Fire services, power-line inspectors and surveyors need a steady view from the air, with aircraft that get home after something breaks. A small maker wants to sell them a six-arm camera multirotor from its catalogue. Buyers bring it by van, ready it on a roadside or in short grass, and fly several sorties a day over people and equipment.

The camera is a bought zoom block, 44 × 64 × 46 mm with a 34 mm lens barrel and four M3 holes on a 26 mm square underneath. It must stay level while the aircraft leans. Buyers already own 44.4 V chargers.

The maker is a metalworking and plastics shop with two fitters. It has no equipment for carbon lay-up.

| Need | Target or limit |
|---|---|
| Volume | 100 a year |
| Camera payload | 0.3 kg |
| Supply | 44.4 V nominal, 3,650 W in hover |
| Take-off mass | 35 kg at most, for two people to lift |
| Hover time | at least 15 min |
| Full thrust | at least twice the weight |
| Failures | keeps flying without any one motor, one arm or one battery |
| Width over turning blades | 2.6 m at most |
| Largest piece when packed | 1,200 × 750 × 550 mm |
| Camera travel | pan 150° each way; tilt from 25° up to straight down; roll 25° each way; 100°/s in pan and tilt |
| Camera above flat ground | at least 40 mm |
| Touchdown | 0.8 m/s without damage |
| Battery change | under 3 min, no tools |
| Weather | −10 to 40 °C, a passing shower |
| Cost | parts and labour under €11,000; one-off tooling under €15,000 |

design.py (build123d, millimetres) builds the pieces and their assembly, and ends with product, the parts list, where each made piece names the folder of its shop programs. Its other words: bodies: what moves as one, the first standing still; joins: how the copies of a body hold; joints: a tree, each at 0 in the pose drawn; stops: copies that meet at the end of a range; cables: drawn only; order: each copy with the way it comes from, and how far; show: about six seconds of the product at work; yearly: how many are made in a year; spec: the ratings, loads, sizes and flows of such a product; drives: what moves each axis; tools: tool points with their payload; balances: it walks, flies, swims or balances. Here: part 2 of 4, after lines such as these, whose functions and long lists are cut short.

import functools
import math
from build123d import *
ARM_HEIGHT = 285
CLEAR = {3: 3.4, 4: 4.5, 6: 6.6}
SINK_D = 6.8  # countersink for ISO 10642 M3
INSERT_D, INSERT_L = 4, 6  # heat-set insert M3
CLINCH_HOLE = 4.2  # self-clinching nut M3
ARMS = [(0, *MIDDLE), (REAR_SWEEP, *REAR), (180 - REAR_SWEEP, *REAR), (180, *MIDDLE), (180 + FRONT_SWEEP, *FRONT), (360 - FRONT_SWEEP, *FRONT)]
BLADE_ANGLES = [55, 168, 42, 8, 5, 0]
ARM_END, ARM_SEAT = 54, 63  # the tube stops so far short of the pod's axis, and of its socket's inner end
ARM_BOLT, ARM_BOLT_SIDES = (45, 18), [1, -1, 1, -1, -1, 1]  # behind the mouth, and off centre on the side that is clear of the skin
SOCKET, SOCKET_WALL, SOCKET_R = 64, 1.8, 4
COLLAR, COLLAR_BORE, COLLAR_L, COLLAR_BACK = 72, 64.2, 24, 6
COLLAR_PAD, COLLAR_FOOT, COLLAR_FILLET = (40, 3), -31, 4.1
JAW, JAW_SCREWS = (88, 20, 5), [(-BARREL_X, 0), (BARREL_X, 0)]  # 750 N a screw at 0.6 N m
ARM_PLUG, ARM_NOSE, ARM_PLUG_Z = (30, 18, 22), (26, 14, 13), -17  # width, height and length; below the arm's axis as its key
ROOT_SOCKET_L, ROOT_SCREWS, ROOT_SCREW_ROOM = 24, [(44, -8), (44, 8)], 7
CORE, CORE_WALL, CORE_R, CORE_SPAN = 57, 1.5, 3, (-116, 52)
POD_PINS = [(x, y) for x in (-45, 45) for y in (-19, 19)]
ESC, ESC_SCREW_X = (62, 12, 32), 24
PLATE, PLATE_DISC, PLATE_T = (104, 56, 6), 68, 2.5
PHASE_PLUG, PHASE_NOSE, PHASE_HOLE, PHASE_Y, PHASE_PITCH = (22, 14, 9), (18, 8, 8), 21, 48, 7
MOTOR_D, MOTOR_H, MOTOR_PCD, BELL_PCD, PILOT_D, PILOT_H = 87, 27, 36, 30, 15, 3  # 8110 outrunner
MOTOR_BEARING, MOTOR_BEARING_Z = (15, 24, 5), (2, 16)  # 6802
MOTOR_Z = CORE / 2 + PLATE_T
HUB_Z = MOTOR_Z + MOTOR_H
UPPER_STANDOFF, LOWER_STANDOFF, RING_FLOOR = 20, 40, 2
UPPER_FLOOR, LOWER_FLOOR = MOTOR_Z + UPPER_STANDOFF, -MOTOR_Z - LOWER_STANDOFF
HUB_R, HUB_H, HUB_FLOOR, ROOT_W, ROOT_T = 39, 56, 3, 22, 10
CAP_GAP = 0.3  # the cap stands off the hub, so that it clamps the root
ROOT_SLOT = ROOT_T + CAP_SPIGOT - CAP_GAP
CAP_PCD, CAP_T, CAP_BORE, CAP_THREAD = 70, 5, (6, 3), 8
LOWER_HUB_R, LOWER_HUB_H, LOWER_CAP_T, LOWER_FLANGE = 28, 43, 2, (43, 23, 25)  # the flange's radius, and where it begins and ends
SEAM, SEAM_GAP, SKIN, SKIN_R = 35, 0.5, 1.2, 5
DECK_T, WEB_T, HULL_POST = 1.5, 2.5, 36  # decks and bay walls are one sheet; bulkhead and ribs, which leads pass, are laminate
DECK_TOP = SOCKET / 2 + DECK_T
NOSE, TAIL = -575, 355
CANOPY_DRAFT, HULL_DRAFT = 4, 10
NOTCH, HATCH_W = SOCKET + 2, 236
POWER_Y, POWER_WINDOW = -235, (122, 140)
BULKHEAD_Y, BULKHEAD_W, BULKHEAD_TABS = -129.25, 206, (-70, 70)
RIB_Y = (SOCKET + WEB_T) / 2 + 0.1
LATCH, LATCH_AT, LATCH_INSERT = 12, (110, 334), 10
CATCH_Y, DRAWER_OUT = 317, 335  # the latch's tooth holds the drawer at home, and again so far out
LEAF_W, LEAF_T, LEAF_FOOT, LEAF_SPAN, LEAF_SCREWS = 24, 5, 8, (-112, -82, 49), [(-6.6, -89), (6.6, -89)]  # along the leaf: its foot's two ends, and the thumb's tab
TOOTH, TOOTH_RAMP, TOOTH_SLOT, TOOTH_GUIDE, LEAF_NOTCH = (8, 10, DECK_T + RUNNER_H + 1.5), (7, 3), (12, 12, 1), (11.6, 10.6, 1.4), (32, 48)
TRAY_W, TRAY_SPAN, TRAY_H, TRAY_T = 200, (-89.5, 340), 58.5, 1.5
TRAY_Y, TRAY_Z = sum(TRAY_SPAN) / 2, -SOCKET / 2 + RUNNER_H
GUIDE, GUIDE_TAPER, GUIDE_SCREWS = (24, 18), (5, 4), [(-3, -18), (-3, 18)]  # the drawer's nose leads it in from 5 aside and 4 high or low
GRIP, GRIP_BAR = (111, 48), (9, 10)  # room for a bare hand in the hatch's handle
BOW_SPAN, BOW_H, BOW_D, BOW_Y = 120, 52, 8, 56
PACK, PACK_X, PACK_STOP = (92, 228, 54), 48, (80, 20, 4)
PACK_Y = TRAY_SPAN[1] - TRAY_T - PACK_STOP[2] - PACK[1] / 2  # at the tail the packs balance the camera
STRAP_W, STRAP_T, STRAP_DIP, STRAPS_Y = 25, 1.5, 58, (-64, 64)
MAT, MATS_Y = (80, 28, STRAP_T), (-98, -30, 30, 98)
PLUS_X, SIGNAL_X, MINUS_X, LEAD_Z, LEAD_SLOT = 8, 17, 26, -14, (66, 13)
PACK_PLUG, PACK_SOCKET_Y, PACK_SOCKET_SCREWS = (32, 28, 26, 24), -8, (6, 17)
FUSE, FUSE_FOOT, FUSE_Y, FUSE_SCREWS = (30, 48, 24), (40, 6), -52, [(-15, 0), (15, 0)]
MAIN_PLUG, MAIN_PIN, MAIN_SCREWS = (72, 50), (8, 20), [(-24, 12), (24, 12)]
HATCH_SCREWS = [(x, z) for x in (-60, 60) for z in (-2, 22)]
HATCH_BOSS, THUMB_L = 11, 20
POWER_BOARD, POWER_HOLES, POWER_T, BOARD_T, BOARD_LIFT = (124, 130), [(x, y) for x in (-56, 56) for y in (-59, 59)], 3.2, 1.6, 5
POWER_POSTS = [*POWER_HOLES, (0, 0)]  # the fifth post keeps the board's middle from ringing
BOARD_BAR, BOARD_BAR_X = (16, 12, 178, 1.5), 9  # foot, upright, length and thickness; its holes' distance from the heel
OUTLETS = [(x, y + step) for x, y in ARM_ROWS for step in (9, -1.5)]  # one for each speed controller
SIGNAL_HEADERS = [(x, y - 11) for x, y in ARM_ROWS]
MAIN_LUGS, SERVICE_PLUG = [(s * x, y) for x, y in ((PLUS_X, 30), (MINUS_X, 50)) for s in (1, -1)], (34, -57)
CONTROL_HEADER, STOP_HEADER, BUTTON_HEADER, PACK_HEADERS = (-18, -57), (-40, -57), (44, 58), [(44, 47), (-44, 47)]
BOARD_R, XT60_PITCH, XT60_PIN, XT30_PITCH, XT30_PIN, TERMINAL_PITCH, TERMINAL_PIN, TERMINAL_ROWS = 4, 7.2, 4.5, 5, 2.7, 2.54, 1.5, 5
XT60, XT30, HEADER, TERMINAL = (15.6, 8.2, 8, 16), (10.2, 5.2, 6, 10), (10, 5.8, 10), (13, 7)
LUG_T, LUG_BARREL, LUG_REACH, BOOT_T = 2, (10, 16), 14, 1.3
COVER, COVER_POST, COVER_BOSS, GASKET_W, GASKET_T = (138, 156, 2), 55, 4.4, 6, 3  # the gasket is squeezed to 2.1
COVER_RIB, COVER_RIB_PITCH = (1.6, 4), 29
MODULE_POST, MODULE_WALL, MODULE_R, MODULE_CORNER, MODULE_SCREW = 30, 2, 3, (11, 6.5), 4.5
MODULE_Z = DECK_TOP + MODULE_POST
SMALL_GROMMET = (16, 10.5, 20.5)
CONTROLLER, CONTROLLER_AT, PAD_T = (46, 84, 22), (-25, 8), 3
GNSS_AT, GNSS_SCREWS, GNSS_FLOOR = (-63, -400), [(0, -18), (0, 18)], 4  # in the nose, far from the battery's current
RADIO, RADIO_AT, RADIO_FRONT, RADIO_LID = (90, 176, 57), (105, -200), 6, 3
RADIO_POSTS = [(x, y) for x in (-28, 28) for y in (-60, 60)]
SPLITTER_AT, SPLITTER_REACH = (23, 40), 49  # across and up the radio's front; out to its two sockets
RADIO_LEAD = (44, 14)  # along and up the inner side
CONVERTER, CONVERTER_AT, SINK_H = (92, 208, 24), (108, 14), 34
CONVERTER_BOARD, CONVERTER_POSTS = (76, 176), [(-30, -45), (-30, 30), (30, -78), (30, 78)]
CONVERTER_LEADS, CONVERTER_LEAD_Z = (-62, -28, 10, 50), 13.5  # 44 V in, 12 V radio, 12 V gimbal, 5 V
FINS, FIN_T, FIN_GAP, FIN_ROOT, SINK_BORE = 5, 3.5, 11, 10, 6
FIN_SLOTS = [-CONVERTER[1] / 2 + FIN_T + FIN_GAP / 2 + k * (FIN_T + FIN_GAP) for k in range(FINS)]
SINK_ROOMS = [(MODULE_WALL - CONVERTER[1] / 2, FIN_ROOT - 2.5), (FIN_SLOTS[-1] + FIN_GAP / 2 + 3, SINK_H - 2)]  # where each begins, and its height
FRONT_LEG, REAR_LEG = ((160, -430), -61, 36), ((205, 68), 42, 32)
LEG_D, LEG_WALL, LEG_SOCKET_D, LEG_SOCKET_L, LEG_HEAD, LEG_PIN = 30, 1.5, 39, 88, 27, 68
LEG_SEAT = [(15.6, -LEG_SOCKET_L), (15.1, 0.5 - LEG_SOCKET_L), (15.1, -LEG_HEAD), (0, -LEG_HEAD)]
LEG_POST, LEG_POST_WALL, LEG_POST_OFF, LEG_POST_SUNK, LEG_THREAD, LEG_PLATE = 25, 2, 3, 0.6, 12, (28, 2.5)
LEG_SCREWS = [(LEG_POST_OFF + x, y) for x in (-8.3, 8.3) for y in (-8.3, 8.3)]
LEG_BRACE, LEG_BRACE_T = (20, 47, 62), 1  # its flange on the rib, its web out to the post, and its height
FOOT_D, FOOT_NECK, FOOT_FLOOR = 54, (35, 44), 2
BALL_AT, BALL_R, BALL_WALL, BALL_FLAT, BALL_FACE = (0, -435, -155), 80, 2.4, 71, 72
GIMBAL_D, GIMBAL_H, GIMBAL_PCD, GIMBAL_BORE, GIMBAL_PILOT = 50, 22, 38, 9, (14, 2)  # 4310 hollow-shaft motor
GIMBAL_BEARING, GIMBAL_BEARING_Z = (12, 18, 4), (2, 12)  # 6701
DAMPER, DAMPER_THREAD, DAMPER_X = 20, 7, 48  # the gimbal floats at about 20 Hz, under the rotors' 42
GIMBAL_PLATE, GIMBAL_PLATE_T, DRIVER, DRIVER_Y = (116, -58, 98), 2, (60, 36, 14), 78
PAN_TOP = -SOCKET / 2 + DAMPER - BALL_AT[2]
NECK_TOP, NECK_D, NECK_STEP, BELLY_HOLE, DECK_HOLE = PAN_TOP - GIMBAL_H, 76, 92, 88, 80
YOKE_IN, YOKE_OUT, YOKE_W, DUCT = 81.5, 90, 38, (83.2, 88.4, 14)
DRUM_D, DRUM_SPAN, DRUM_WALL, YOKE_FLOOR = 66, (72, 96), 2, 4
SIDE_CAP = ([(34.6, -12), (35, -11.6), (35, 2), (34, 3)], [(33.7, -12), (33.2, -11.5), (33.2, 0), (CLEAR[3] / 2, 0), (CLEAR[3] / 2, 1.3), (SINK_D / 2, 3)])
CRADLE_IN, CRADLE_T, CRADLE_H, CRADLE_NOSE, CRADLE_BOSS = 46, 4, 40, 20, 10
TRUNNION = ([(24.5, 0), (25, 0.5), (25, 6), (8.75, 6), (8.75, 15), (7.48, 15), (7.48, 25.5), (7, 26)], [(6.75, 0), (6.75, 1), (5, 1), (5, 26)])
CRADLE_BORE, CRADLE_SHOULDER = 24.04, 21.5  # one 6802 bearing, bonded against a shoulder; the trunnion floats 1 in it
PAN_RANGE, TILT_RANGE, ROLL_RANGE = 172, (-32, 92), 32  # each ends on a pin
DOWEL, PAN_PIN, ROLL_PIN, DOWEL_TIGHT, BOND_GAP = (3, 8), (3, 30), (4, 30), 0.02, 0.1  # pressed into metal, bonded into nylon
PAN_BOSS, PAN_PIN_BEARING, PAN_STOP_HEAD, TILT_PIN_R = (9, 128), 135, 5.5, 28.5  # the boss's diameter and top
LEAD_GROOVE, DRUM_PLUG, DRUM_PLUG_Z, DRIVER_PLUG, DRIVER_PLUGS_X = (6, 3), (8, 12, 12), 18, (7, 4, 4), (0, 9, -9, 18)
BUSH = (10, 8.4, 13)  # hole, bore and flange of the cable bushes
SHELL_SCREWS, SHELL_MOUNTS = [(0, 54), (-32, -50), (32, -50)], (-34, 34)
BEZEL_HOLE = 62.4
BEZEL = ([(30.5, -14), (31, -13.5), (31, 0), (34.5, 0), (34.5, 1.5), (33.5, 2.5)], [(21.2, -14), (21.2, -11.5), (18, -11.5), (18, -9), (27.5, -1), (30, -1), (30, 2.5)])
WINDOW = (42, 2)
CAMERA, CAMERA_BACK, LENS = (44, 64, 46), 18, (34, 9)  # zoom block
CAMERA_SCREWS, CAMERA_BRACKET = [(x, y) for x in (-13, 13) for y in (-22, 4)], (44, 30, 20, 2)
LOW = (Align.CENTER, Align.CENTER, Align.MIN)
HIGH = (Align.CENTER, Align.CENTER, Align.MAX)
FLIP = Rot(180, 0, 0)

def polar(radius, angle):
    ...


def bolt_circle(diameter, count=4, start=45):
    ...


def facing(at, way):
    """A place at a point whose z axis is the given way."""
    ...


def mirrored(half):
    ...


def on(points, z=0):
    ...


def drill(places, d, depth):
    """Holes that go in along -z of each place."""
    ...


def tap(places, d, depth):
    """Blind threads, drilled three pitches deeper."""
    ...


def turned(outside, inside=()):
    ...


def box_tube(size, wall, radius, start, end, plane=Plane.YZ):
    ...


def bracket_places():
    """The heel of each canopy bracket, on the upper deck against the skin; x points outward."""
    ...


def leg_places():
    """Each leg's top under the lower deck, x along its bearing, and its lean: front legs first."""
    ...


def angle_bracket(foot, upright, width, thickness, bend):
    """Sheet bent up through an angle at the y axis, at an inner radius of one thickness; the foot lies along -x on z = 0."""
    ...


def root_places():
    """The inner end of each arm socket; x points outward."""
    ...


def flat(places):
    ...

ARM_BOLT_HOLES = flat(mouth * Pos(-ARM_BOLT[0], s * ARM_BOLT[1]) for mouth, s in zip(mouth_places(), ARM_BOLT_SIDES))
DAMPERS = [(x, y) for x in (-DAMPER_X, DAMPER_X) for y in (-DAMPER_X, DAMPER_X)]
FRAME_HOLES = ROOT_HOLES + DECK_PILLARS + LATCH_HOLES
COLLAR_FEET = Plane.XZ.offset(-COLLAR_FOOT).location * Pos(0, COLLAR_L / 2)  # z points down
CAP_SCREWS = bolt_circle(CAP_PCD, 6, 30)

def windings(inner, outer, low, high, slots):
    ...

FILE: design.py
def make_motor_bell():
    r, shaft = MOTOR_D / 2, PILOT_D / 2 - 0.02
    with BuildPart() as bell:
        add(turned([(0, 0.5), (8.75, 0.5), (8.75, 1.95), (shaft, 1.95), (shaft, 21.05), (8.75, 21.05), (8.75, 21.5), (20, 21.5), (20, 24.5), (41, 24.5), (41, 5), (r, 5),
                    (r, 24), (r - 2.5, 26.5), (29, 26.5), (29, MOTOR_H), (shaft, MOTOR_H), (shaft, MOTOR_H + PILOT_H), (0, MOTOR_H + PILOT_H)]))
        drill(on(bolt_circle(70, 10, 0), MOTOR_H), 9, 3)
        drill(on(bolt_circle(BELL_PCD), MOTOR_H), 4, 5.5)
    return bell.part


def bearing(bore, outside, width):
    """A ball bearing, shielded or sealed."""
    a, b, third = bore / 2, outside / 2, (outside - bore) / 6
    return turned([(a, 0), (a + third, 0), (a + third, 0.3), (b - third, 0.3), (b - third, 0), (b, 0), (b, width), (b - third, width), (b - third, width - 0.3), (a + third, width - 0.3), (a + third, width), (a, width)])


def keyed(width, height):
    """A connector's outline, bevelled on one side as its key."""
    with BuildSketch() as outline:
        Rectangle(width, height)
        chamfer(outline.vertices().group_by(Axis.X)[0], min(1.8, height / 4))
    return outline.sketch


PHASE_FACE = Plane((0, 0, 0), x_dir=(1, 0, 0), z_dir=(0, 1, 0))


def make_speed_controller():
    """Its cooling face lies on y = 0, with the motor's socket sunk in it."""
    with BuildPart() as esc:
        Box(*ESC, align=(Align.CENTER, Align.MAX, Align.CENTER))
        with Locations(*[(x, -ESC[1], 0) for x in (4, 11, 18, 25)]):
            Box(3, 6, ESC[2], mode=Mode.SUBTRACT)
        drill([facing((x, 0, 0), (0, 1, 0)) for x in (-ESC_SCREW_X, ESC_SCREW_X)], 3, 6)
        with BuildSketch(PHASE_FACE):
            add(keyed(*PHASE_NOSE[:2]))
        extrude(amount=-PHASE_NOSE[2], mode=Mode.SUBTRACT)
    return esc.part


def make_phase_plug():
    """The plug on a motor's leads; it bears on the core's side at z = 0, and a finger reaches it inside the sleeve."""
    with BuildPart() as plug:
        add(block(PHASE_PLUG))
        with BuildSketch():
            add(keyed(PHASE_NOSE[0] + 0.04, PHASE_NOSE[1] + 0.04))
        extrude(amount=0.5 - CORE_WALL - PHASE_NOSE[2])
    return plug.part


# ---------------------------------------------------------------- legs

def leg_length(lean):
    """From the lower deck to the foot's centre."""
    return (ARM_HEIGHT - DECK_TOP - FOOT_D / 2) / math.cos(math.radians(lean))


def leg_pin(radius):
    return facing((0, radius, -LEG_PIN), (0, 1, 0))


def leg_socket(lean):
    """z runs up the leg; the slanted head lies against the lower deck."""
    r, head = LEG_SOCKET_D / 2, Rot(0, lean, 0)
    with BuildPart() as part:
        add(turned([(r - 1.5, -LEG_SOCKET_L), (r, 1.5 - LEG_SOCKET_L), (r, r + 2), (0, r + 2)], LEG_SEAT))
        split(bisect_by=Plane(head), keep=Keep.BOTTOM)
        tap([head * p for p in on(LEG_SCREWS)], 4, LEG_THREAD)
        drill([leg_pin(r)], 4, LEG_SOCKET_D)
        drill([leg_pin(r)], CLEAR[4], r)
    return part.part


def make_front_leg_socket():
    return leg_socket(FRONT_LEG[2])


def make_rear_leg_socket():
    return leg_socket(REAR_LEG[2])


def leg_tube(lean):
    with BuildPart() as tube:
        with BuildSketch(Plane.XY.offset(-LEG_HEAD)):
            Circle(LEG_D / 2)
            Circle(LEG_D / 2 - LEG_WALL, mode=Mode.SUBTRACT)
        extrude(amount=LEG_HEAD + FOOT_FLOOR - leg_length(lean))
        drill([leg_pin(LEG_D / 2)], CLEAR[4], LEG_D)
    return tube.part


def make_front_leg():
    return leg_tube(FRONT_LEG[2])


def make_rear_leg():
    return leg_tube(REAR_LEG[2])


def make_leg_post():
    """Carries a leg's bending into both decks. It is bonded in a pocket of the lower one, and the four screws lie in its corners."""
    return box_tube(LEG_POST, LEG_POST_WALL, 3, -LEG_POST_SUNK, SOCKET, Plane.XY)


def make_leg_brace():
    """Carries a rear leg's push from its post to the rib on the middle arm's socket. It stands on the lower deck, and is bonded flat on both."""
    return angle_bracket(*LEG_BRACE, LEG_BRACE_T, REAR_LEG[1])


def leg_brace_places():
    """The heel of each brace, behind the rib; x points outward."""
    (x, y), bearing, face = REAR_LEG[0], math.radians(REAR_LEG[1]), RIB_Y + WEB_T / 2 + BOND_GAP
    heel = x - (y - face) / math.tan(bearing) + (LEG_POST / 2 + BOND_GAP + LEG_BRACE_T) / math.sin(bearing)
    return [Plane((s * heel, face, (LEG_BRACE[2] - SOCKET) / 2), x_dir=(s, 0, 0), z_dir=(0, 1, 0)).location for s in (1, -1)]


def make_leg_plate():
    """Spreads the pull of a leg's screws on the upper deck."""
    size, thickness = LEG_PLATE
    with BuildPart() as plate:
        add(block((size, size, thickness), 4))
        drill(on([(x - LEG_POST_OFF, y) for x, y in LEG_SCREWS], thickness), CLEAR[4], thickness)
    return plate.part


def make_foot():
    with BuildPart() as foot:
        Sphere(FOOT_D / 2)
        Cylinder(FOOT_NECK[0] / 2, FOOT_NECK[1], align=LOW)
        drill([Pos(0, 0, FOOT_NECK[1])], LEG_D + 0.1, FOOT_NECK[1] - FOOT_FLOOR)
    return foot.part


# ---------------------------------------------------------------- battery drawer

TRAY_L = TRAY_SPAN[1] - TRAY_SPAN[0]
TRAY_RELIEF = 4 * TRAY_T  # each flange stops this far short of the corner
TRAY_SLOTS = ([(s * PACK_X + t * (STRAP_DIP + STRAP_T) / 2, PACK_Y + y - TRAY_Y, 3, STRAP_W + 4) for s in (1, -1) for t in (1, -1) for y in STRAPS_Y]
              + [(s * x, y - TRAY_Y, 22, length) for s in (1, -1) for x, y, length in ((50, -22, 104), (78, -22, 104), (28, 68, 60), (78, 70, 56))])
TRAY_CATCHES = [(0, y - TRAY_Y) for y in (CATCH_Y, CATCH_Y - DRAWER_OUT)]
TRAY_HOLES = [(s * SIGNAL_X, PACK_SOCKET_Y + y - TRAY_Y) for s in (1, -1) for y in PACK_SOCKET_SCREWS] + [(x, FUSE_Y + y - TRAY_Y) for x, y in FUSE_SCREWS]
BOW_HOLES = [(s * BOW_SPAN / 2, BOW_Y - TRAY_Y) for s in (1, -1)]
TRAY_SIDE_WINDOWS = [(y, 80, 30) for y in (-153, -51, 51, 153)]
GUIDE_SEATS = [Pos(0, TRAY_Z + TRAY_H / 2) * Rot(0, 0, turn) * Pos((TRAY_W - GUIDE[0]) / 2, 0) for turn in (0, 180)]  # on the front flange, y up
GUIDE_HOLES = flat(seat * screw for seat in GUIDE_SEATS for screw in on(GUIDE_SCREWS))


def make_tray():
    with BuildPart() as tray:
        Box(TRAY_W - 4 * TRAY_T, TRAY_L - 4 * TRAY_T, TRAY_T, align=LOW)
        with PolarLocations(TRAY_W / 2, 2):
            add(angle_bracket(10, TRAY_H, TRAY_L - 2 * TRAY_RELIEF, TRAY_T, 90))
        with PolarLocations(TRAY_L / 2, 2, 90):
            add(angle_bracket(10, TRAY_H, TRAY_W - 2 * TRAY_RELIEF, TRAY_T, 90))
        with BuildSketch():
            for x, y, w, h in TRAY_SLOTS:
                with Locations((x, y)):
                    SlotOverall(h, w, rotation=90)
            with Locations(*TRAY_CATCHES):
                RectangleRounded(*TOOTH_SLOT)
        extrude(amount=TRAY_T, mode=Mode.SUBTRACT)
        with BuildSketch(Plane.YZ):
            for y, w, h in TRAY_SIDE_WINDOWS:
                with Locations((y, -TRAY_Z)):
                    SlotOverall(w, h)
        extrude(amount=TRAY_W, both=True, mode=Mode.SUBTRACT)
        with BuildSketch(Plane.XZ.offset(TRAY_L / 2)):
            with Locations((0, LEAD_Z - TRAY_Z)):
                SlotOverall(*LEAD_SLOT)
        extrude(amount=-TRAY_T, mode=Mode.SUBTRACT)
        drill(on(TRAY_HOLES, TRAY_T), CLEAR[3], TRAY_T)
        drill(on(BOW_HOLES, TRAY_T), CLEAR[4], TRAY_T)
        drill([facing((x, s * TRAY_L / 2, z - TRAY_Z), (0, s, 0)) for s, holes in ((-1, MAIN_SCREWS + GUIDE_HOLES), (1, HATCH_SCREWS)) for x, z in holes], CLEAR[3], TRAY_T)
    return tray.part


def make_hatch():
    """The drawer's front, flush with the tail."""
    half = SOCKET / 2 - 0.5
    depth = lambda z: TAIL - TRAY_SPAN[1] - (SEAM - z) * math.tan(math.radians(HULL_DRAFT))
    with BuildPart() as hatch:
        with BuildSketch(Plane.YZ):
            Polygon((0, -half), (depth(-half), -half), (depth(half), half), (0, half), align=None)
        extrude(amount=HATCH_W / 2, both=True)
        for start, width in ((-100, 30), (-50, 100), (70, 30)):
            with BuildSketch(Plane.YZ.offset(start)):
                Polygon((0, 2 - half), (depth(2 - half) - 2, 2 - half), (depth(half - 2) - 2, half - 2), (0, half - 2), align=None)
            extrude(amount=width, mode=Mode.SUBTRACT)
        with BuildSketch(Plane.XY.offset(-GRIP_BAR[1] / 2)):  # pull handle
            reach = depth(0) + GRIP[1]
            RectangleRounded(GRIP[0] + 2 * GRIP_BAR[0], 2 * (reach + GRIP_BAR[0]), 18)
            RectangleRounded(GRIP[0], 2 * reach, 9, mode=Mode.SUBTRACT)
            with Locations((0, depth(0) - 1)):
                Rectangle(HATCH_W, 4 * reach, align=(Align.CENTER, Align.MAX), mode=Mode.SUBTRACT)
        extrude(amount=GRIP_BAR[1])
        with Locations(*[facing((s * LATCH_AT[0], 0, 0), (0, 1, 0)) for s in (1, -1)]):
            Cylinder(7, HATCH_BOSS, align=LOW)
        drill([facing((s * LATCH_AT[0], HATCH_BOSS, 0), (0, 1, 0)) for s in (1, -1)], CLEAR[4], HATCH_BOSS)
        drill([facing((x, 0, z), (0, -1, 0)) for x, z in HATCH_SCREWS], INSERT_D, INSERT_L + 1.5)
    return hatch.part


def make_drawer_guide():
    """A tapered corner of the drawer's nose; z points ahead, and x outward."""
    (width, length), (aside, high) = GUIDE, GUIDE_TAPER
    with BuildPart() as guide:
        with BuildSketch():
            Rectangle(width, TRAY_H)
        with BuildSketch(Plane.XY.offset(length)):
            with Locations((-aside / 2, 0)):
                Rectangle(width - aside, TRAY_H - 2 * high)
        loft()
        with BuildSketch():
            with Locations((-aside / 2, 0)):
                RectangleRounded(14, 24, 3)
        extrude(amount=length, mode=Mode.SUBTRACT)
        drill([p * FLIP for p in on(GUIDE_SCREWS)], INSERT_D, INSERT_L + 1.5)
    return guide.part

def make_drawer_latch():
    """A leaf under the lower deck, with its tooth at the origin. The drawer rides over the ramp; a thumb on the tab lets it go."""
    (start, root, tab), (width, length, height), (run, rise) = LEAF_SPAN, TOOTH, TOOTH_RAMP
    with BuildPart() as latch:
        with BuildSketch(Plane.YZ) as side_view:
            Polygon((start, 0), (start, -LEAF_FOOT), (root, -LEAF_FOOT), (root + 6, -LEAF_T), (tab, -LEAF_T), (tab, 1.5), (tab - 3, 1.5), (tab - 6, 0), align=None)
            fillet(side_view.vertices().sort_by_distance((root + 6, -LEAF_T))[0], 10)
        extrude(amount=LEAF_W / 2, both=True)
        with BuildSketch(Plane.YZ):
            Polygon((-length / 2, 0), (length / 2, 0), (length / 2, height - rise), (length / 2 - run, height), (-length / 2, height), align=None)
        extrude(amount=width / 2, both=True)
        drill(on(LEAF_SCREWS), INSERT_D, LEAF_FOOT)
    return latch.part


BOW_FEET = [Pos(s * BOW_SPAN / 2, 0) * FLIP for s in (1, -1)]


def make_bow_handle():
    """The second grip, ahead of the packs."""
    x, z = BOW_SPAN / 2, BOW_H - BOW_D / 2
    with BuildPart() as handle:
        with BuildLine(Plane.XZ):
            FilletPolyline((-x, 0), (-x, z), (x, z), (x, 0), radius=14)
        with BuildSketch():
            with Locations((-x, 0)):
                Circle(BOW_D / 2)
        sweep()
        drill(BOW_FEET, 4, 10)
    return handle.part


def make_pack():
    with BuildPart() as pack:
        Box(*PACK, align=LOW)
        fillet(pack.edges().filter_by(Axis.Y), 3)
    return pack.part


def make_strap():
    """Round one pack, dipping through two slots under the tray's floor."""
    with BuildPart() as strap:
        with BuildSketch(Plane.XZ):
            for grow, mode in ((STRAP_T, Mode.ADD), (0, Mode.SUBTRACT)):
                with Locations((0, PACK[2] / 2)):
                    Rectangle(PACK[0] + 2 * grow, PACK[2] + 2 * grow, mode=mode)
                Rectangle(STRAP_DIP + 2 * grow, 2 * (STRAP_T + TRAY_T + grow), mode=mode)
        extrude(amount=STRAP_W / 2, both=True)
    return strap.part


PACK_SOCKET_HOLES = [facing((0, s * PACK_PLUG[1] / 2, z), (0, s, 0)) for s in (1, -1) for z in PACK_SOCKET_SCREWS]  # it mounts either way up


def make_pack_socket():
    with BuildPart() as half:
        add(keyed_plug(PACK_PLUG, True))
        drill(PACK_SOCKET_HOLES, 3, 6)
    return half.part


def make_main_fuse():
    with BuildPart() as holder:
        add(block(FUSE, 4))
        add(block((FUSE_FOOT[0], FUSE[1], FUSE_FOOT[1]), 4))
        drill([p * FLIP for p in on(FUSE_SCREWS)], 3, 6)
    return holder.part


# The live half is the shrouded socket on the drawer. The halves stop 1 short of each other, so that the hatch seats first.
# The poles lie below the middle: turned over, the drawer stops against the pins and touches no contact.
MAIN_PLUG_T = 14
MAIN_SOCKET_T = TRAY_SPAN[0] - 1 - MAIN_PLUG_T - BULKHEAD_Y - WEB_T / 2


def main_connector(thickness, pins):
    """Its back lies on z = 0, and y is up."""
    with BuildPart() as body:
        with BuildSketch():
            RectangleRounded(*MAIN_PLUG, 5)
        extrude(amount=thickness)
        for x, r, length in ((PLUS_X, MAIN_PIN[0] / 2, MAIN_PIN[1]), (MINUS_X, MAIN_PIN[0] / 2, MAIN_PIN[1]), (SIGNAL_X, 2.5, MAIN_PIN[1] / 2)):
            with Locations((x, LEAD_Z, thickness), (-x, LEAD_Z, thickness)):
                if pins:
                    add(turned([(0, 0), (r, 0), (r, length - 3), (r - 1.5, length), (0, length)]))
                else:
                    Cylinder(r, length, align=HIGH, mode=Mode.SUBTRACT)
        drill([p * FLIP for p in on(MAIN_SCREWS)], 3, 8)
    return body.part


# ---------------------------------------------------------------- electronics

def corner_screws(size):
    return [(s * (size[0] / 2 - MODULE_SCREW), t * (size[1] / 2 - MODULE_SCREW)) for s in (1, -1) for t in (1, -1)]


def case_room(width, start, end):
    """A pocket's outline, its corners left solid for the screws."""
    with BuildSketch() as room:
        with Locations((0, (start + end) / 2)):
            Rectangle(width - 2 * MODULE_WALL, end - start)
        chamfer(room.vertices(), MODULE_CORNER[0])
        fillet(room.vertices(), MODULE_CORNER[1])
    return room.sketch


def case(size, front, posts, leads):
    with BuildPart() as box:
        with BuildSketch():
            RectangleRounded(*size[:2], MODULE_R)
        extrude(amount=size[2])
        with BuildSketch(Plane.XY.offset(MODULE_WALL)):
            add(case_room(size[0], front - size[1] / 2, size[1] / 2 - MODULE_WALL))
        extrude(amount=size[2], mode=Mode.SUBTRACT)
        drill(on(posts, MODULE_WALL), CLEAR[3], MODULE_WALL)
        drill([facing((-size[0] / 2, y, z), (-1, 0, 0)) for y, z in leads], SMALL_GROMMET[0], MODULE_WALL)
    return box.part


SPLITTER_SEAT = Plane((SPLITTER_AT[0], -RADIO[1] / 2, SPLITTER_AT[1]), x_dir=(1, 0, 0), z_dir=(0, -1, 0)).location
LID_PANEL, LID_RIB = (70, 140, 0.8), (44, 5, 12)


def make_radio_case():
    with BuildPart() as box:
        add(case(RADIO, RADIO_FRONT, RADIO_POSTS, [RADIO_LEAD]))
        tap(on(corner_screws(RADIO), RADIO[2]), 3, 8)
        drill([SPLITTER_SEAT], 12, RADIO_FRONT)
    return box.part


def make_radio_lid():
    with BuildPart() as lid:
        with BuildSketch():
            RectangleRounded(*RADIO[:2], MODULE_R)
        extrude(amount=RADIO_LID)
        with BuildSketch(Plane.XY.offset(RADIO_LID)):
            RectangleRounded(*LID_PANEL[:2], 5.5)
            with Locations((0, LID_RIB[2])):
                SlotOverall(*LID_RIB[:2], mode=Mode.SUBTRACT)
        extrude(amount=-LID_PANEL[2], mode=Mode.SUBTRACT)
        with Locations(*on(corner_screws(RADIO), RADIO_LID)):
            CounterSinkHole(CLEAR[3] / 2, SINK_D / 2, counter_sink_angle=90)
    return lid.part


def make_converter_case():
    with BuildPart() as box:
        add(case(CONVERTER, MODULE_WALL, CONVERTER_POSTS, [(y, CONVERTER_LEAD_Z) for y in CONVERTER_LEADS]))
        tap(on(corner_screws(CONVERTER), CONVERTER[2]), 3, 8)
    return box.part


def make_heat_sink():
    width, length, _ = CONVERTER
    with BuildPart() as sink:
        with BuildSketch():
            RectangleRounded(width, length, MODULE_R)
        extrude(amount=SINK_H)
        with Locations(*[(0, y, FIN_ROOT) for y in FIN_SLOTS]):
            Box(2 * width, FIN_GAP, SINK_H, align=LOW, mode=Mode.SUBTRACT)
        for start, depth in SINK_ROOMS:
            with BuildSketch():
                add(case_room(width, start, length / 2 - MODULE_WALL))
            extrude(amount=depth, mode=Mode.SUBTRACT)
        drill(on(corner_screws(CONVERTER), SINK_H), CLEAR[3], SINK_H)
        drill(on(corner_screws(CONVERTER), SINK_H), SINK_BORE, SINK_H - FIN_ROOT)
    return sink.part


def board(size, holes, thickness=BOARD_T):
    with BuildPart() as laminate:
        with BuildSketch():
            RectangleRounded(*size, BOARD_R)
        extrude(amount=thickness)
        drill(on(holes, thickness), 3.2, thickness)
    return laminate.part


def make_power_board():
    with BuildPart() as laminate:
        add(board(POWER_BOARD, POWER_POSTS, POWER_T))
        drill(on([(x + s * XT60_PITCH / 2, y) for x, y in OUTLETS for s in (1, -1)], POWER_T), XT60_PIN, POWER_T)
        drill(on([(SERVICE_PLUG[0] + s * XT30_PITCH / 2, SERVICE_PLUG[1]) for s in (1, -1)], POWER_T), XT30_PIN, POWER_T)
        drill([lug * pin for lug in on(MAIN_LUGS, POWER_T) for pin in GridLocations(TERMINAL_PITCH, TERMINAL_PITCH, TERMINAL_ROWS, TERMINAL_ROWS).local_locations], TERMINAL_PIN, POWER_T)
    return laminate.part


def make_board_bar():
    """Lies under the lower deck, from corner to corner of the power board, and backs its middle post."""
    reach, thickness = math.hypot(*POWER_HOLES[-1]), BOARD_BAR[3]
    with BuildPart() as bar:
        add(angle_bracket(*BOARD_BAR, 90))
        drill(on([(-BOARD_BAR_X, y) for y in (-reach, 0, reach)], thickness), CLEAR[3], thickness)
    return bar.part


def make_board_cover():
    """Shuts the window over the power board against rain and dropped screws."""
    with BuildPart() as cover:
        add(block(COVER, 19))
        with Locations((0, 0, COVER[2])):
            with GridLocations(COVER_RIB_PITCH, 0, 3, 1):
                Box(COVER_RIB[0], COVER[1] - 8, COVER_RIB[1], align=LOW)
            with GridLocations(0, COVER_RIB_PITCH, 1, 3):
                Box(COVER[0] - 8, *COVER_RIB, align=LOW)
        with Locations(*POWER_HOLES):
            Cylinder(4, COVER_BOSS, align=HIGH)
        drill(on(POWER_HOLES, COVER[2]), CLEAR[3], COVER[2] + COVER_BOSS)
        drill(on([CONTROL_HEADER, STOP_HEADER], COVER[2]), SMALL_GROMMET[0], COVER[2])
    return cover.part


def make_cover_gasket():
    width, length = (size + 2 for size in POWER_WINDOW)
    with BuildPart() as gasket:
        with BuildSketch():
            RectangleRounded(width + 2 * GASKET_W, length + 2 * GASKET_W, 12 + GASKET_W)
            RectangleRounded(width, length, 12, mode=Mode.SUBTRACT)
        extrude(amount=GASKET_T)
    return gasket.part


def make_converter_board():
    return board(CONVERTER_BOARD, CONVERTER_POSTS)


def make_radio_module():
    with BuildPart() as module:
        add(board((66, 134), RADIO_POSTS))
        with Locations((4, -8, BOARD_T)):
            Box(50, 84, 10, align=LOW)  # screening can
        with Locations((-27, RADIO_LEAD[0], BOARD_T)):
            Box(10, 18, 10, align=LOW)  # keyed socket
    return module.part


def make_splitter():
    """The aerial splitter on the radio's front; z points ahead and y is up."""
    with BuildPart() as splitter:
        add(turned([(0, -8), (6, -8), (6, 0), (15, 0), (15, 10), (11, 17), (8, 17), (8, 30), (6.5, 30), (6.5, 40), (0, 40)]))
        with BuildSketch(Plane.XZ.offset(-8)):
            with Locations((0, SPLITTER_REACH)):
                Rectangle(46, 28)
            chamfer(vertices(), 9)
        extrude(amount=16)
        with Locations(*[facing((x, 0, SPLITTER_REACH), (0, -1, 0)) for x in (-6, 6)]):
            Cylinder(4.5, 30, align=LOW)
    return splitter.part


def block(size, radius=2):
    with BuildPart() as body:
        with BuildSketch():
            RectangleRounded(*size[:2], radius)
        extrude(amount=size[2])
    return body.part


def make_controller_pad():
    return block((*CONTROLLER[:2], PAD_T), 4)


def make_flight_controller():
    with BuildPart() as unit:
        add(block((*CONTROLLER[:2], CONTROLLER[2]), 4))
        with Locations((0, 0, CONTROLLER[2])):
            Box(38, 38, 8, align=LOW)  # the isolated inertial units
    return unit.part


def make_satellite_receiver():
    """Two screws hold the compass to the craft's heading."""
    with BuildPart() as receiver:
        add(turned([(0, 0), (28, 0), (30, 2), (30, 11), (24, 16), (0, 16)]))
        drill(on(GNSS_SCREWS, 16), 8.5, 16 - GNSS_FLOOR)
        drill(on(GNSS_SCREWS, GNSS_FLOOR), CLEAR[4], GNSS_FLOOR)
    return receiver.part


def keyed_plug(size, socket):
    """One half of a bullet connector."""
    with BuildPart() as half:
        with BuildSketch():
            add(keyed(*size[:2]))
        extrude(amount=size[2] if socket else size[3])
        if socket:
            with Locations((0, 0, size[2])):
                Box(size[0] - 3, size[1] - 3, 4.5, align=HIGH, mode=Mode.SUBTRACT)
        else:
            Box(size[0] - 2.96, size[1] - 2.96, 4, align=HIGH)
    return half.part


def make_main_terminal():
    with BuildPart() as terminal:
        Box(TERMINAL[0], TERMINAL[0], TERMINAL[1], align=LOW)
        drill([Pos(0, 0, TERMINAL[1])], 6, TERMINAL[1])
    return terminal.part


POWER_Z = -SOCKET / 2 + BOARD_LIFT + POWER_T  # the power board's top
LUG_RISE = LEAD_Z - POWER_Z - TERMINAL[1]


def make_main_lug():
    with BuildPart() as lug:
        with BuildSketch():
            SlotCenterPoint((0, LUG_REACH / 2), (0, LUG_REACH), 12)
        extrude(amount=LUG_T)
        with Locations(facing((0, LUG_REACH, LUG_RISE), (0, 1, 0))):
            Cylinder(LUG_BARREL[0] / 2, LUG_BARREL[1], align=LOW)
        drill([Pos(0, 0, LUG_T)], 6.4, LUG_T)
    return lug.part


def make_lug_boot():
    """Clips over a terminal, its screw and its lug."""
    width, top, length = TERMINAL[0] - 0.08, LUG_RISE + LUG_BARREL[0] / 2, TERMINAL[0] / 2 + LUG_REACH + LUG_BARREL[1]
    corner = (Align.CENTER, Align.MAX, Align.MIN)
    with BuildPart() as boot:
        with Locations((0, LUG_REACH + LUG_BARREL[1], 1 - TERMINAL[1])):
            Box(width + 2 * BOOT_T, length + BOOT_T, TERMINAL[1] - 1 + top + BOOT_T, align=corner)
            Box(width, length, TERMINAL[1] - 1 + top, align=corner, mode=Mode.SUBTRACT)
    return boot.part


def make_power_button():
    return turned([(0, -12), (5, -12), (5, 0), (3.5, 0), (3.5, 7), (2, 7), (2, 12), (0, 12)])


def grommet(size, panel):
    hole, bore, flange = (v / 2 for v in size)
    return turned([(flange - 1, -3), (flange, -2), (flange, 0), (hole, 0), (hole, panel), (flange, panel), (flange, panel + 2), (flange - 1, panel + 3)], [(bore, -3), (bore, panel + 3)])


# ---------------------------------------------------------------- camera gimbal

GIMBAL_SCREWS = bolt_circle(GIMBAL_PCD)
DRIVER_SCREWS = [(-24, DRIVER_Y), (24, DRIVER_Y)]
PAN_LEAD = (DRIVER_PLUGS_X[-1], 0)
GIMBAL_DOWELS = bolt_circle(GIMBAL_PCD, 2, 67.5)
# The pan pin meets a screw's head under the plate, the tilt pin the ends of a notch in the rear shell, and the roll pin the camera bracket's edges
PAN_PIN_R = (PAN_PIN[0] + PAN_STOP_HEAD) / 4 / math.sin(math.radians(180 - PAN_RANGE) / 2)
PAN_PIN_AT, PAN_STOP_AT = polar(PAN_PIN_R, PAN_PIN_BEARING), polar(-PAN_PIN_R, PAN_PIN_BEARING)
PAN_PIN_FOOT = PAN_TOP - 1 - PAN_PIN[1]
TILT_PIN_AT = polar(TILT_PIN_R, sum(TILT_RANGE) / 2)
TILT_NOTCH = (TILT_RANGE[1] - TILT_RANGE[0]) / 2 + math.degrees(math.asin(DOWEL[0] / 2 / TILT_PIN_R))
ROLL_PIN_X = (CAMERA_BRACKET[0] + ROLL_PIN[0]) / 2 / math.cos(math.radians(ROLL_RANGE))


def make_gimbal_stator():
    with BuildPart() as stator:
        add(turned([(GIMBAL_D / 2, 0), (GIMBAL_D / 2, 7), (11, 7), (11, 16)], [(9, 0), (9, 6), (8.2, 6), (8.2, 12), (9, 12), (9, 16)]))
        drill([p * FLIP for p in on(GIMBAL_SCREWS)], 3, 5.5)
        drill([p * FLIP for p in on(GIMBAL_DOWELS)], DOWEL[0] + 0.02, 4.5)
    return stator.part


def make_gimbal_windings():
    return windings(11, 21.5, 7.3, 16.3, 12)


def make_gimbal_rotor():
    r, shaft, pilot = GIMBAL_D / 2, GIMBAL_BEARING[0] / 2 - 0.02, GIMBAL_PILOT[0] / 2 - 0.02
    with BuildPart() as rotor:
        add(turned([(7, 0.5), (7, 1.95), (shaft, 1.95), (shaft, 16.05), (7, 16.05), (7, 16.8), (22, 16.8), (22, 7.5), (r, 7.5), (r, GIMBAL_H), (pilot, GIMBAL_H), (pilot, GIMBAL_H + GIMBAL_PILOT[1])],
                   [(GIMBAL_BORE / 2, 0.5), (GIMBAL_BORE / 2, GIMBAL_H + GIMBAL_PILOT[1])]))
        drill(on(GIMBAL_SCREWS, GIMBAL_H), 3, 5.2)
    return rotor.part


def make_gimbal_plate():
    width, front, rear = GIMBAL_PLATE
    with BuildPart() as plate:
        with BuildSketch() as plan:
            Polygon(*mirrored([(width / 2, front), (width / 2, -front), (DRIVER[0] / 2 + 4, rear)]), align=None)
            fillet(plan.vertices(), 8)
            with PolarLocations(43, 4):
                SlotOverall(56, 16, rotation=90, mode=Mode.SUBTRACT)
        extrude(amount=GIMBAL_PLATE_T)
        for points, d in ((DAMPERS, CLEAR[4]), (GIMBAL_SCREWS + DRIVER_SCREWS + [PAN_STOP_AT], CLEAR[3]), ([(0, 0), PAN_LEAD], BUSH[0])):
            drill(on(points, GIMBAL_PLATE_T), d, GIMBAL_PLATE_T)
    return plate.part


def make_cable_bush():
    hole, bore, flange = (v / 2 for v in BUSH)
    return turned([(hole - 0.1, -2), (hole - 0.1, 0), (flange, 0), (flange, 1)], [(bore, -2), (bore, 1)])


DRIVER_SOCKETS = [Plane.XZ.offset(DRIVER[1] / 2).location * Pos(x, DRIVER[2] - 4) for x in DRIVER_PLUGS_X]


def make_gimbal_driver():
    with BuildPart() as driver:
        add(block(DRIVER))
        drill([Pos(x, 0, 0) * FLIP for x, _ in DRIVER_SCREWS], 3, 6)
        with BuildSketch(*[Plane(socket) for socket in DRIVER_SOCKETS]):
            add(keyed(*DRIVER_PLUG[:2]))
        extrude(amount=-DRIVER_PLUG[2], mode=Mode.SUBTRACT)
    return driver.part


def make_driver_plug():
    """Small enough to pass the cable bushes and the pan motor's shaft."""
    with BuildPart() as plug:
        extrude(keyed(DRIVER_PLUG[0] + 0.04, DRIVER_PLUG[1] + 0.04), DRIVER_PLUG[2], both=True)
    return plug.part


def make_damper():
    with BuildPart() as damper:
        add(turned([(0, 0), (7.5, 0), (7.5, 1.5), (6.3, DAMPER / 2), (7.5, DAMPER - 1.5), (7.5, DAMPER), (0, DAMPER)]))
        drill([Pos(0, 0, DAMPER), FLIP], 4, DAMPER_THREAD)
    return damper.part


def side(s, x):
    """On the tilt axis, x out from the centre and facing outward."""
    return Rot(0, s * 90, 0) * Pos(0, 0, x)


# Each drum's dowels, pressed in from outside with the ball in place; z points inward from the floor's outer face
DRUM_DOWELS = [side(s, DRUM_SPAN[0]) * FLIP * p for s in (1, -1) for p in on(GIMBAL_DOWELS, -YOKE_FLOOR)]
TILT_PIN_SEAT = facing((DRUM_SPAN[0] + YOKE_FLOOR, *TILT_PIN_AT), (-1, 0, 0))


def make_yoke():
    inner, outer = DRUM_SPAN
    with BuildPart() as yoke:
        with BuildSketch():  # the band hugs the ball
            Circle(YOKE_OUT)
            with Locations((YOKE_OUT / 2 + 20, 0)):
                Rectangle(YOKE_OUT, YOKE_W, mode=Mode.INTERSECT)
        revolve(axis=Axis((0, 0, 0), (0, -1, 0)), revolution_arc=180)
        with Locations((0, 0, 60)):
            Cylinder(NECK_D / 2, NECK_STEP - 60, align=LOW)
            Cylinder(GIMBAL_D / 2, NECK_TOP - 60, align=LOW)
        Sphere(YOKE_IN, rotation=(90, 90, 0), mode=Mode.SUBTRACT)
        with Locations(side(1, inner), side(-1, inner)):
            add(turned([(0, 0), (DRUM_D / 2 - 1, 0), (DRUM_D / 2, 1), (DRUM_D / 2, outer - inner), (0, outer - inner)]))
        with Locations(Rot(0, 0, PAN_PIN_BEARING) * Pos(PAN_PIN_R, 0, NECK_STEP)):
            Cylinder(PAN_BOSS[0] / 2, PAN_BOSS[1] - NECK_STEP, align=LOW)
            Box(PAN_BOSS[0], 6, NECK_TOP - 1 - NECK_STEP, align=(Align.MAX, Align.CENTER, Align.MIN))
        drill([Pos(*PAN_PIN_AT, PAN_BOSS[1])], PAN_PIN[0] + BOND_GAP, PAN_BOSS[1] - PAN_PIN_FOOT)
        drill([side(s, outer) for s in (1, -1)], DRUM_D - 2 * DRUM_WALL, outer - inner - YOKE_FLOOR)
        with BuildSketch(Plane.XZ):  # cable duct
            Circle(DUCT[1])
            Circle(DUCT[0], mode=Mode.SUBTRACT)
            Rectangle(200, 100, align=(Align.CENTER, Align.MIN), mode=Mode.INTERSECT)
            Polygon((-26, 83), (26, 83), (5, 106), (-5, 106), align=None)
            Circle(DUCT[0], mode=Mode.SUBTRACT)
        extrude(amount=DUCT[2] / 2, both=True, mode=Mode.SUBTRACT)
        drill([Pos(0, 0, NECK_TOP)], GIMBAL_BORE + 1, 20)
        drill([Pos(0, 0, NECK_TOP)], GIMBAL_PILOT[0] + 0.3, GIMBAL_PILOT[1] + 0.3)
        drill(on(GIMBAL_SCREWS, NECK_TOP), CLEAR[3], YOKE_FLOOR)
        drill(on(GIMBAL_SCREWS, NECK_TOP - YOKE_FLOOR), 6.8, 40)
        for s in (1, -1):
            drill([side(s, inner + YOKE_FLOOR)], 26, YOKE_FLOOR)
            drill([side(s, inner + YOKE_FLOOR) * p for p in on(GIMBAL_SCREWS)], CLEAR[3], YOKE_FLOOR)
            with Locations(side(s, outer)):
                Box(9, DRUM_D - DRUM_WALL, INSERT_L, align=HIGH)  # the bar that takes the cap's screw
            drill([side(s, outer)], INSERT_D, INSERT_L)
            with Locations((s * inner, 0, 0)):  # the ball's leads lie in this groove while it slides up into place
                Box(2 * LEAD_GROOVE[1], LEAD_GROOVE[0], DRUM_D, align=HIGH, mode=Mode.SUBTRACT)
        drill([p * FLIP for p in (*DRUM_DOWELS, TILT_PIN_SEAT)], DOWEL[0] + BOND_GAP, YOKE_FLOOR)
    return yoke.part


def make_side_cap():
    return turned(*SIDE_CAP)


def make_trunnion():
    with BuildPart() as trunnion:
        add(turned(*TRUNNION))
        drill(on(GIMBAL_SCREWS, 6), 3, 6)
        drill(on(GIMBAL_DOWELS, 6), DOWEL[0] + 0.02, 6)
    return trunnion.part


def rear(y):
    """On the lens axis, y behind the centre and facing back; its own y points down."""
    return Rot(-90, 0, 0) * Pos(0, 0, y)


def make_cradle():
    a, b, c = CRADLE_IN, CRADLE_IN + CRADLE_T, CRADLE_IN + CRADLE_BOSS
    with BuildPart() as cradle:
        with BuildSketch() as plan:
            Polygon((a, -CRADLE_NOSE), (b, -CRADLE_NOSE), (b, b), (-b, b), (-b, CRADLE_NOSE + 8), (-c, CRADLE_NOSE), (-c, -CRADLE_NOSE), (-a, -CRADLE_NOSE), (-a, a), (a, a), align=None)
            fillet([v for v in plan.vertices() if v.Y > CRADLE_NOSE + 1], 6.5)
        extrude(amount=CRADLE_H / 2, both=True)
        drill([side(1, b)], GIMBAL_PILOT[0], CRADLE_T)
        drill([face * p for face in (side(1, b), rear(b)) for p in on(GIMBAL_SCREWS)], CLEAR[3], CRADLE_T)
        drill([side(-1, c)], CRADLE_SHOULDER, CRADLE_BOSS)
        drill([side(-1, c)], CRADLE_BORE, MOTOR_BEARING[2])
        with Locations(side(-1, c)):
            Cone(CRADLE_BORE / 2, CRADLE_BORE / 2 + 0.3, 0.3, align=HIGH, mode=Mode.SUBTRACT)
        drill([rear(b) * Pos(ROLL_PIN_X, 0)], ROLL_PIN[0] - DOWEL_TIGHT, CRADLE_T)
        drill([side(-1, c) * p for p in on(GIMBAL_SCREWS)], 6.5, CRADLE_BOSS)  # the driver's way to the tilt motor's screws
        drill([rear(b) * Pos(x, 0) for x in SHELL_MOUNTS], 3, CRADLE_T)
    return cradle.part


def ball_half(front):
    keep = Keep.TOP if front else Keep.BOTTOM
    with BuildPart() as room:
        Sphere(BALL_R - BALL_WALL, rotation=(90, 45, 0))
        with Locations((0, BALL_WALL - BALL_FACE, 0)):
            Box(2 * (BALL_FLAT - BALL_WALL), 200, 200, align=(Align.CENTER, Align.MIN, Align.CENTER), mode=Mode.INTERSECT)
        with Locations(*[facing((x, 0, z), (0, 1, 0)) for x, z in SHELL_SCREWS]):
            Cylinder(5.5, 200, mode=Mode.SUBTRACT)
        with Locations(*[rear(CRADLE_IN + CRADLE_T) * Pos(x, 0) for x in SHELL_MOUNTS]):
            Cylinder(5.5, 40, align=LOW, mode=Mode.SUBTRACT)
        with Locations(rear(-BALL_FACE)):
            Cylinder(BEZEL_HOLE / 2 + 2, 11, align=LOW, mode=Mode.SUBTRACT)
    with BuildPart() as half:
        Sphere(BALL_R, rotation=(90, 45, 0))
        with Locations((0, -BALL_FACE, 0)):
            Box(2 * BALL_FLAT, 200, 200, align=(Align.CENTER, Align.MIN, Align.CENTER), mode=Mode.INTERSECT)
        add(room.part, mode=Mode.SUBTRACT)
        split(bisect_by=Plane.XZ, keep=keep)
        drill([side(s, BALL_R) for s in (1, -1)], GIMBAL_D + 2, 15)
        for x, z in SHELL_SCREWS:  # the upper screw goes in from the front, the lower two from behind
            way = -1 if front else 1
            if front == (z > 0):
                drill([facing((x, way * 4, z), (0, way, 0))], CLEAR[3], 4)
                drill([facing((x, way * BALL_R, z), (0, way, 0))], 6.8, BALL_R - 4)
            else:
                drill([facing((x, 0, z), (0, -way, 0))], INSERT_D, INSERT_L + 2)
    return half.part


def make_front_shell():
    r = BALL_R - BALL_WALL
    with BuildPart() as lip:  # locates the rear half
        with Locations(Rot(-90, 0, 0)):
            add(turned([(r + 0.5, -5), (r + 0.5, 0), (r - 0.35, 0), (r - 0.35, 3)], [(r - 2, -5), (r - 2, 3)]))
        Box(2 * BALL_FLAT - 12, 200, 200, mode=Mode.INTERSECT)
    with BuildPart() as shell:
        add(ball_half(True))
        add(lip.part)
        drill([facing((0, -BALL_FACE, 0), (0, -1, 0))], BEZEL_HOLE, 12)
    return shell.part


def make_rear_shell():
    seat = CRADLE_IN + CRADLE_T + 4
    with BuildPart() as shell:
        add(ball_half(False))
        drill([rear(seat) * Pos(x, 0) for x in SHELL_MOUNTS], CLEAR[3], 4)
        drill([rear(BALL_R) * Pos(x, 0) for x in SHELL_MOUNTS], 6.8, BALL_R - seat)
        with BuildSketch(Plane.YZ.offset(BALL_FLAT)):
            Polygon((0, 0), polar(BALL_R, -TILT_NOTCH), (BALL_R, 0), polar(BALL_R, TILT_NOTCH), align=None)
            Circle(TILT_PIN_R + DOWEL[0] / 2 + 1, mode=Mode.INTERSECT)
        extrude(amount=-BALL_WALL - 1, mode=Mode.SUBTRACT)
    return shell.part


def make_bezel():
    return turned(*BEZEL)


def make_window():
    with BuildPart() as glass:
        Cylinder(WINDOW[0] / 2, WINDOW[1], align=LOW)
    return glass.part


ROLL_FACE = CRADLE_IN - GIMBAL_H
CAMERA_SEAT = CAMERA[2] / 2 + CAMERA_BRACKET[3]
CAMERA_BRACKET_HOLES = [(y - ROLL_FACE, x) for x, y in CAMERA_SCREWS]


def make_camera_bracket():
    width, reach, above, t = CAMERA_BRACKET
    with BuildPart() as bracket:
        add(angle_bracket(ROLL_FACE + reach, CAMERA_SEAT + above, width, t, 90))
        face = Pos(0, 0, CAMERA_SEAT) * side(1, 0)
        drill([face], GIMBAL_PILOT[0] + 0.2, t)
        drill([face * p for p in on(GIMBAL_SCREWS)] + on(CAMERA_BRACKET_HOLES, t), CLEAR[3], t)
    return bracket.part


def make_camera():
    front = CAMERA_BACK - CAMERA[1]
    with BuildPart() as camera:
        with Locations((0, CAMERA_BACK, 0)):
            Box(*CAMERA, align=(Align.CENTER, Align.MAX, Align.CENTER))
        chamfer(camera.edges().filter_by(Axis.Y).group_by(Axis.Z)[-1], 4)
        with Locations(facing((0, front, 0), (0, -1, 0))):
            add(turned([(0, 0), (LENS[0] / 2, 0), (LENS[0] / 2, LENS[1]), (14, LENS[1]), (12, LENS[1] - 3), (6, LENS[1] - 1.5), (0, LENS[1] - 1)]))
        drill([p * FLIP for p in on(CAMERA_SCREWS, -CAMERA[2] / 2)], 3, 5.5)
    return camera.part


# ---------------------------------------------------------------- standard parts

@functools.cache
def screw(name):
    """A screw by its standard's name, such as "ISO7380 M4x10"."""
    kind, size = name.split()
    d, length = (int(v) for v in size[1:].split("x"))
    r, key = d / 2, {"ISO4762": {3: 2.5, 4: 3, 5: 4, 6: 5}, "ISO7380": {3: 2, 4: 2.5, 5: 3, 6: 4}, "ISO10642": {3: 2}}[kind][d]
    if kind == "ISO4762":
        head, top = {3: 2.75, 4: 3.5, 5: 4.25, 6: 5}[d], d
        outline = [(r, 0), (head, 0), (head, top)]
    elif kind == "ISO7380":
        head, top = min(0.95 * d, 5.25), 0.55 * d
        outline = [(r, 0), (head, 0), (head, 0.15 * top), (0.72 * head, 0.72 * top), (0.42 * head, top)]
    else:
        top, outline = 0, [(r, -0.62 * d), (1.12 * d, 0)]
    with BuildPart() as piece:
        add(turned([(0, -length), (r, -length), *outline, (0, top)]))
        with BuildSketch(Plane.XY.offset(top)):
            RegularPolygon(key / 2, 6, major_radius=False)
        extrude(amount=-0.4 * d, mode=Mode.SUBTRACT)
    return piece.part


def ring(bore, outside, height):
    return turned([(outside / 2, 0), (outside / 2, height)], [(bore / 2, 0), (bore / 2, height)])


def hexagon(flats, height, thread, depth, stud=0):
    """A nut, or a standoff with a stud under it."""
    with BuildPart() as piece:
        with BuildSketch():
            RegularPolygon(flats / 2, 6, major_radius=False, rotation=30)
        extrude(amount=height)
        if stud:
            Cylinder(thread / 2, stud, align=HIGH)
        drill([Pos(0, 0, height)], thread, depth)
    return piece.part


def dowel(d, length):
    """ISO 2338"""
    r, lead_in = d / 2, d / 10
    return turned([(0, 0), (r - lead_in, 0), (r, lead_in), (r, length - lead_in), (r - lead_in, length), (0, length)])


def make_insert():
    return turned([(INSERT_D / 2, -INSERT_L), (INSERT_D / 2, 0)], [(1.5, -INSERT_L), (1.5, 0)])


def make_clinch_nut():
    return turned([(CLINCH_HOLE / 2, -0.9), (CLINCH_HOLE / 2, 0), (3.15, 0), (3.15, 1.5)], [(1.5, -0.9), (1.5, 1.5)])


def make_thumb_screw():
    return turned([(0, -THUMB_L), (2, -THUMB_L), (2, 0), (4, 0), (4, 6), (8, 6), (8, 9.5), (0, 9.5)])


def lock_nut(d, flats, height):
    """ISO 10511"""
    with BuildPart() as nut:
        add(hexagon(flats, 0.8 * d, d, 0.8 * d))
        with Locations((0, 0, 0.8 * d)):
            add(ring(d, flats - 0.5, height - 0.8 * d))
    return nut.part


# ---------------------------------------------------------------- where everything sits

BODY = Pos(0, 0, ARM_HEIGHT)
ROOTS = [BODY * root for root in root_places()]

ARM_ROOTS = [root * Pos(ARM_SEAT, 0, 0) * (Pos() if s > 0 else FLIP) for root, s in zip(ROOTS, ARM_BOLT_SIDES)]
ARM_CAPS = [root * Plane.YZ.offset(ARM_SEAT).location for root in ROOTS]
ARM_CONTACTS = [cap * Pos(0, ARM_PLUG_Z) for cap in ARM_CAPS]
PODS = [BODY * Rot(0, 0, bearing) * Pos(radius, 0, 0) for bearing, radius, _, _ in ARMS]
POD_ENDS = [pod * end for pod in PODS for end in (Pos(), FLIP)]
MOTORS = [end * Pos(0, 0, MOTOR_Z) for end in POD_ENDS]
UPPER_HUBS = [pod * Pos(0, 0, HUB_Z) * Rot(0, 0, angle - arm[0]) for pod, arm, angle in zip(PODS, ARMS, BLADE_ANGLES)]
LOWER_HUBS = [hub * Pos(0, 0, -2 * HUB_Z) * FLIP for hub in UPPER_HUBS]
# Both propellers of a pod lie face up, and turn opposite ways
UPPER_PROPS, LOWER_PROPS = [hub * Pos(0, 0, HUB_H - ROOT_SLOT) for hub in UPPER_HUBS], [hub * Pos(0, 0, LOWER_HUB_H - ROOT_SLOT + ROOT_T) * FLIP for hub in LOWER_HUBS]
PHASE_PLUGS = [end * Pos(0, CORE / 2, 0) * PHASE_FACE.location for end in POD_ENDS]
COLLARS = [BODY * Rot(0, 0, bearing) * Plane.YZ.offset(mouth - COLLAR_BACK - COLLAR_L).location for bearing, _, mouth, _ in ARMS]
JAWS = [collar * COLLAR_FEET * Pos(0, 0, SOCKET / 2 + COLLAR_FOOT) for collar in COLLARS]
ON_EDGE = Plane.XZ.offset(-WEB_T / 2).location
LEG_TOPS = [BODY * top for top, _ in leg_places()]
LEGS = [BODY * top * Rot(0, -lean, 0) for top, lean in leg_places()]
FEET = [leg * Pos(0, 0, -leg_length(lean)) for leg, (_, lean) in zip(LEGS, leg_places())]
BRACKET_HEELS = [BODY * heel for heel in bracket_places()]
TRAY = BODY * Pos(0, TRAY_Y, TRAY_Z)
TRAY_FLOOR = TRAY_Z + TRAY_T
PACKS = [BODY * Pos(s * PACK_X, PACK_Y, TRAY_FLOOR + MAT[2]) for s in (1, -1)]
PACK_SOCKETS = [BODY * Plane((s * SIGNAL_X, PACK_SOCKET_Y, LEAD_Z), x_dir=(-s, 0, 0), z_dir=(0, 1, 0)).location for s in (1, -1)]
DRAWER_SOCKET = BODY * Plane.XZ.offset(-TRAY_SPAN[0]).location
BULKHEAD_PLUG = BODY * Plane((0, BULKHEAD_Y + WEB_T / 2, 0), x_dir=(-1, 0, 0), z_dir=(0, 1, 0)).location
HATCH = BODY * Pos(0, TRAY_SPAN[1], 0)
GUIDES = [DRAWER_SOCKET * seat for seat in GUIDE_SEATS]
LEAF = BODY * Pos(0, CATCH_Y, -DECK_TOP)
POWER = BODY * Pos(0, POWER_Y, POWER_Z)
OUTLET_SEATS = [POWER * Pos(x, y) * Rot(0, 0, 180 * (x > 0)) for x, y in OUTLETS]  # minus outward
COVER_SEAT = POWER * Pos(0, 0, COVER_POST + COVER_BOSS)
RADIO_FLOOR, CONVERTER_FLOOR = (BODY * Pos(*at, MODULE_Z) for at in (RADIO_AT, CONVERTER_AT))
MODULE_BOARD_Z = MODULE_WALL + BOARD_LIFT
HEADERS = SIGNAL_HEADERS + PACK_HEADERS + [CONTROL_HEADER, STOP_HEADER, BUTTON_HEADER]
BALL = BODY * Pos(*BALL_AT)
GIMBAL_MOTORS = [BALL * Pos(0, 0, PAN_TOP) * FLIP, BALL * side(1, DRUM_SPAN[0]) * FLIP, BALL * rear(CRADLE_IN) * FLIP]
TRUNNION_FLANGE = BALL * side(-1, DRUM_SPAN[0]) * FLIP
TRUNNION_BEARING = BALL * side(-1, CRADLE_IN + CRADLE_BOSS - MOTOR_BEARING[2])
DRIVER_SEAT = BALL * Pos(0, DRIVER_Y, PAN_TOP + GIMBAL_PLATE_T)
SHELL_JOINTS = [BALL * facing((x, 0, z), (0, -1 if z > 0 else 1, 0)) for x, z in SHELL_SCREWS]
BEZEL_FACE = BALL * facing((0, -BALL_FACE, 0), (0, -1, 0))


def up(points, z, frame=BODY):
    return [frame * p for p in on(points, z)]


def down(points, z, frame=BODY):
    return [p * FLIP for p in up(points, z, frame)]


def each(frames, points, z, way=up):
    return [p for frame in frames for p in way(points, z, frame)]


# Every screw: its standard, and the places where its head bears.
# Those without a lock nut go in with medium thread locker, which is not listed among the joins
SCREWS = {
    "Controller screw": ("ISO7380 M3x6", each([end * Rot(-90, 0, 0) for end in POD_ENDS], [(-ESC_SCREW_X, 0), (ESC_SCREW_X, 0)], CORE / 2)),
    "Motor screw": ("ISO7380 M4x8", each(MOTORS, bolt_circle(MOTOR_PCD), -PLATE_T, down)),
    "Upper ring screw": ("ISO7380 M4x10", each(POD_ENDS[::2], POD_PINS, UPPER_FLOOR + RING_FLOOR)),
    "Lower ring screw": ("ISO7380 M4x10", each(POD_ENDS[1::2], POD_PINS, RING_FLOOR - LOWER_FLOOR)),
    "Upper hub screw": ("ISO4762 M4x8", each(UPPER_HUBS, bolt_circle(BELL_PCD), HUB_FLOOR)),
    "Lower hub screw": ("ISO4762 M4x50", each(LOWER_HUBS, bolt_circle(BELL_PCD), LOWER_HUB_H + CAP_GAP + LOWER_CAP_T)),
    "Hub cap screw": ("ISO4762 M3x10", each(UPPER_HUBS, CAP_SCREWS, HUB_H + CAP_GAP + CAP_T - CAP_BORE[1])),
    "Collar screw": ("ISO4762 M4x16", each(JAWS, JAW_SCREWS, JAW[2])),
    "Root screw": ("ISO7380 M3x6", each(ROOTS, ROOT_SCREWS, -SOCKET / 2, down)),
    "Arm bolt": ("ISO4762 M4x75", up(ARM_BOLT_HOLES, DECK_TOP)),
    "Lower deck screw": ("ISO7380 M4x12", down(FRAME_HOLES, -DECK_TOP)),
    "Upper deck screw": ("ISO7380 M4x12", up(FRAME_HOLES, DECK_TOP)),
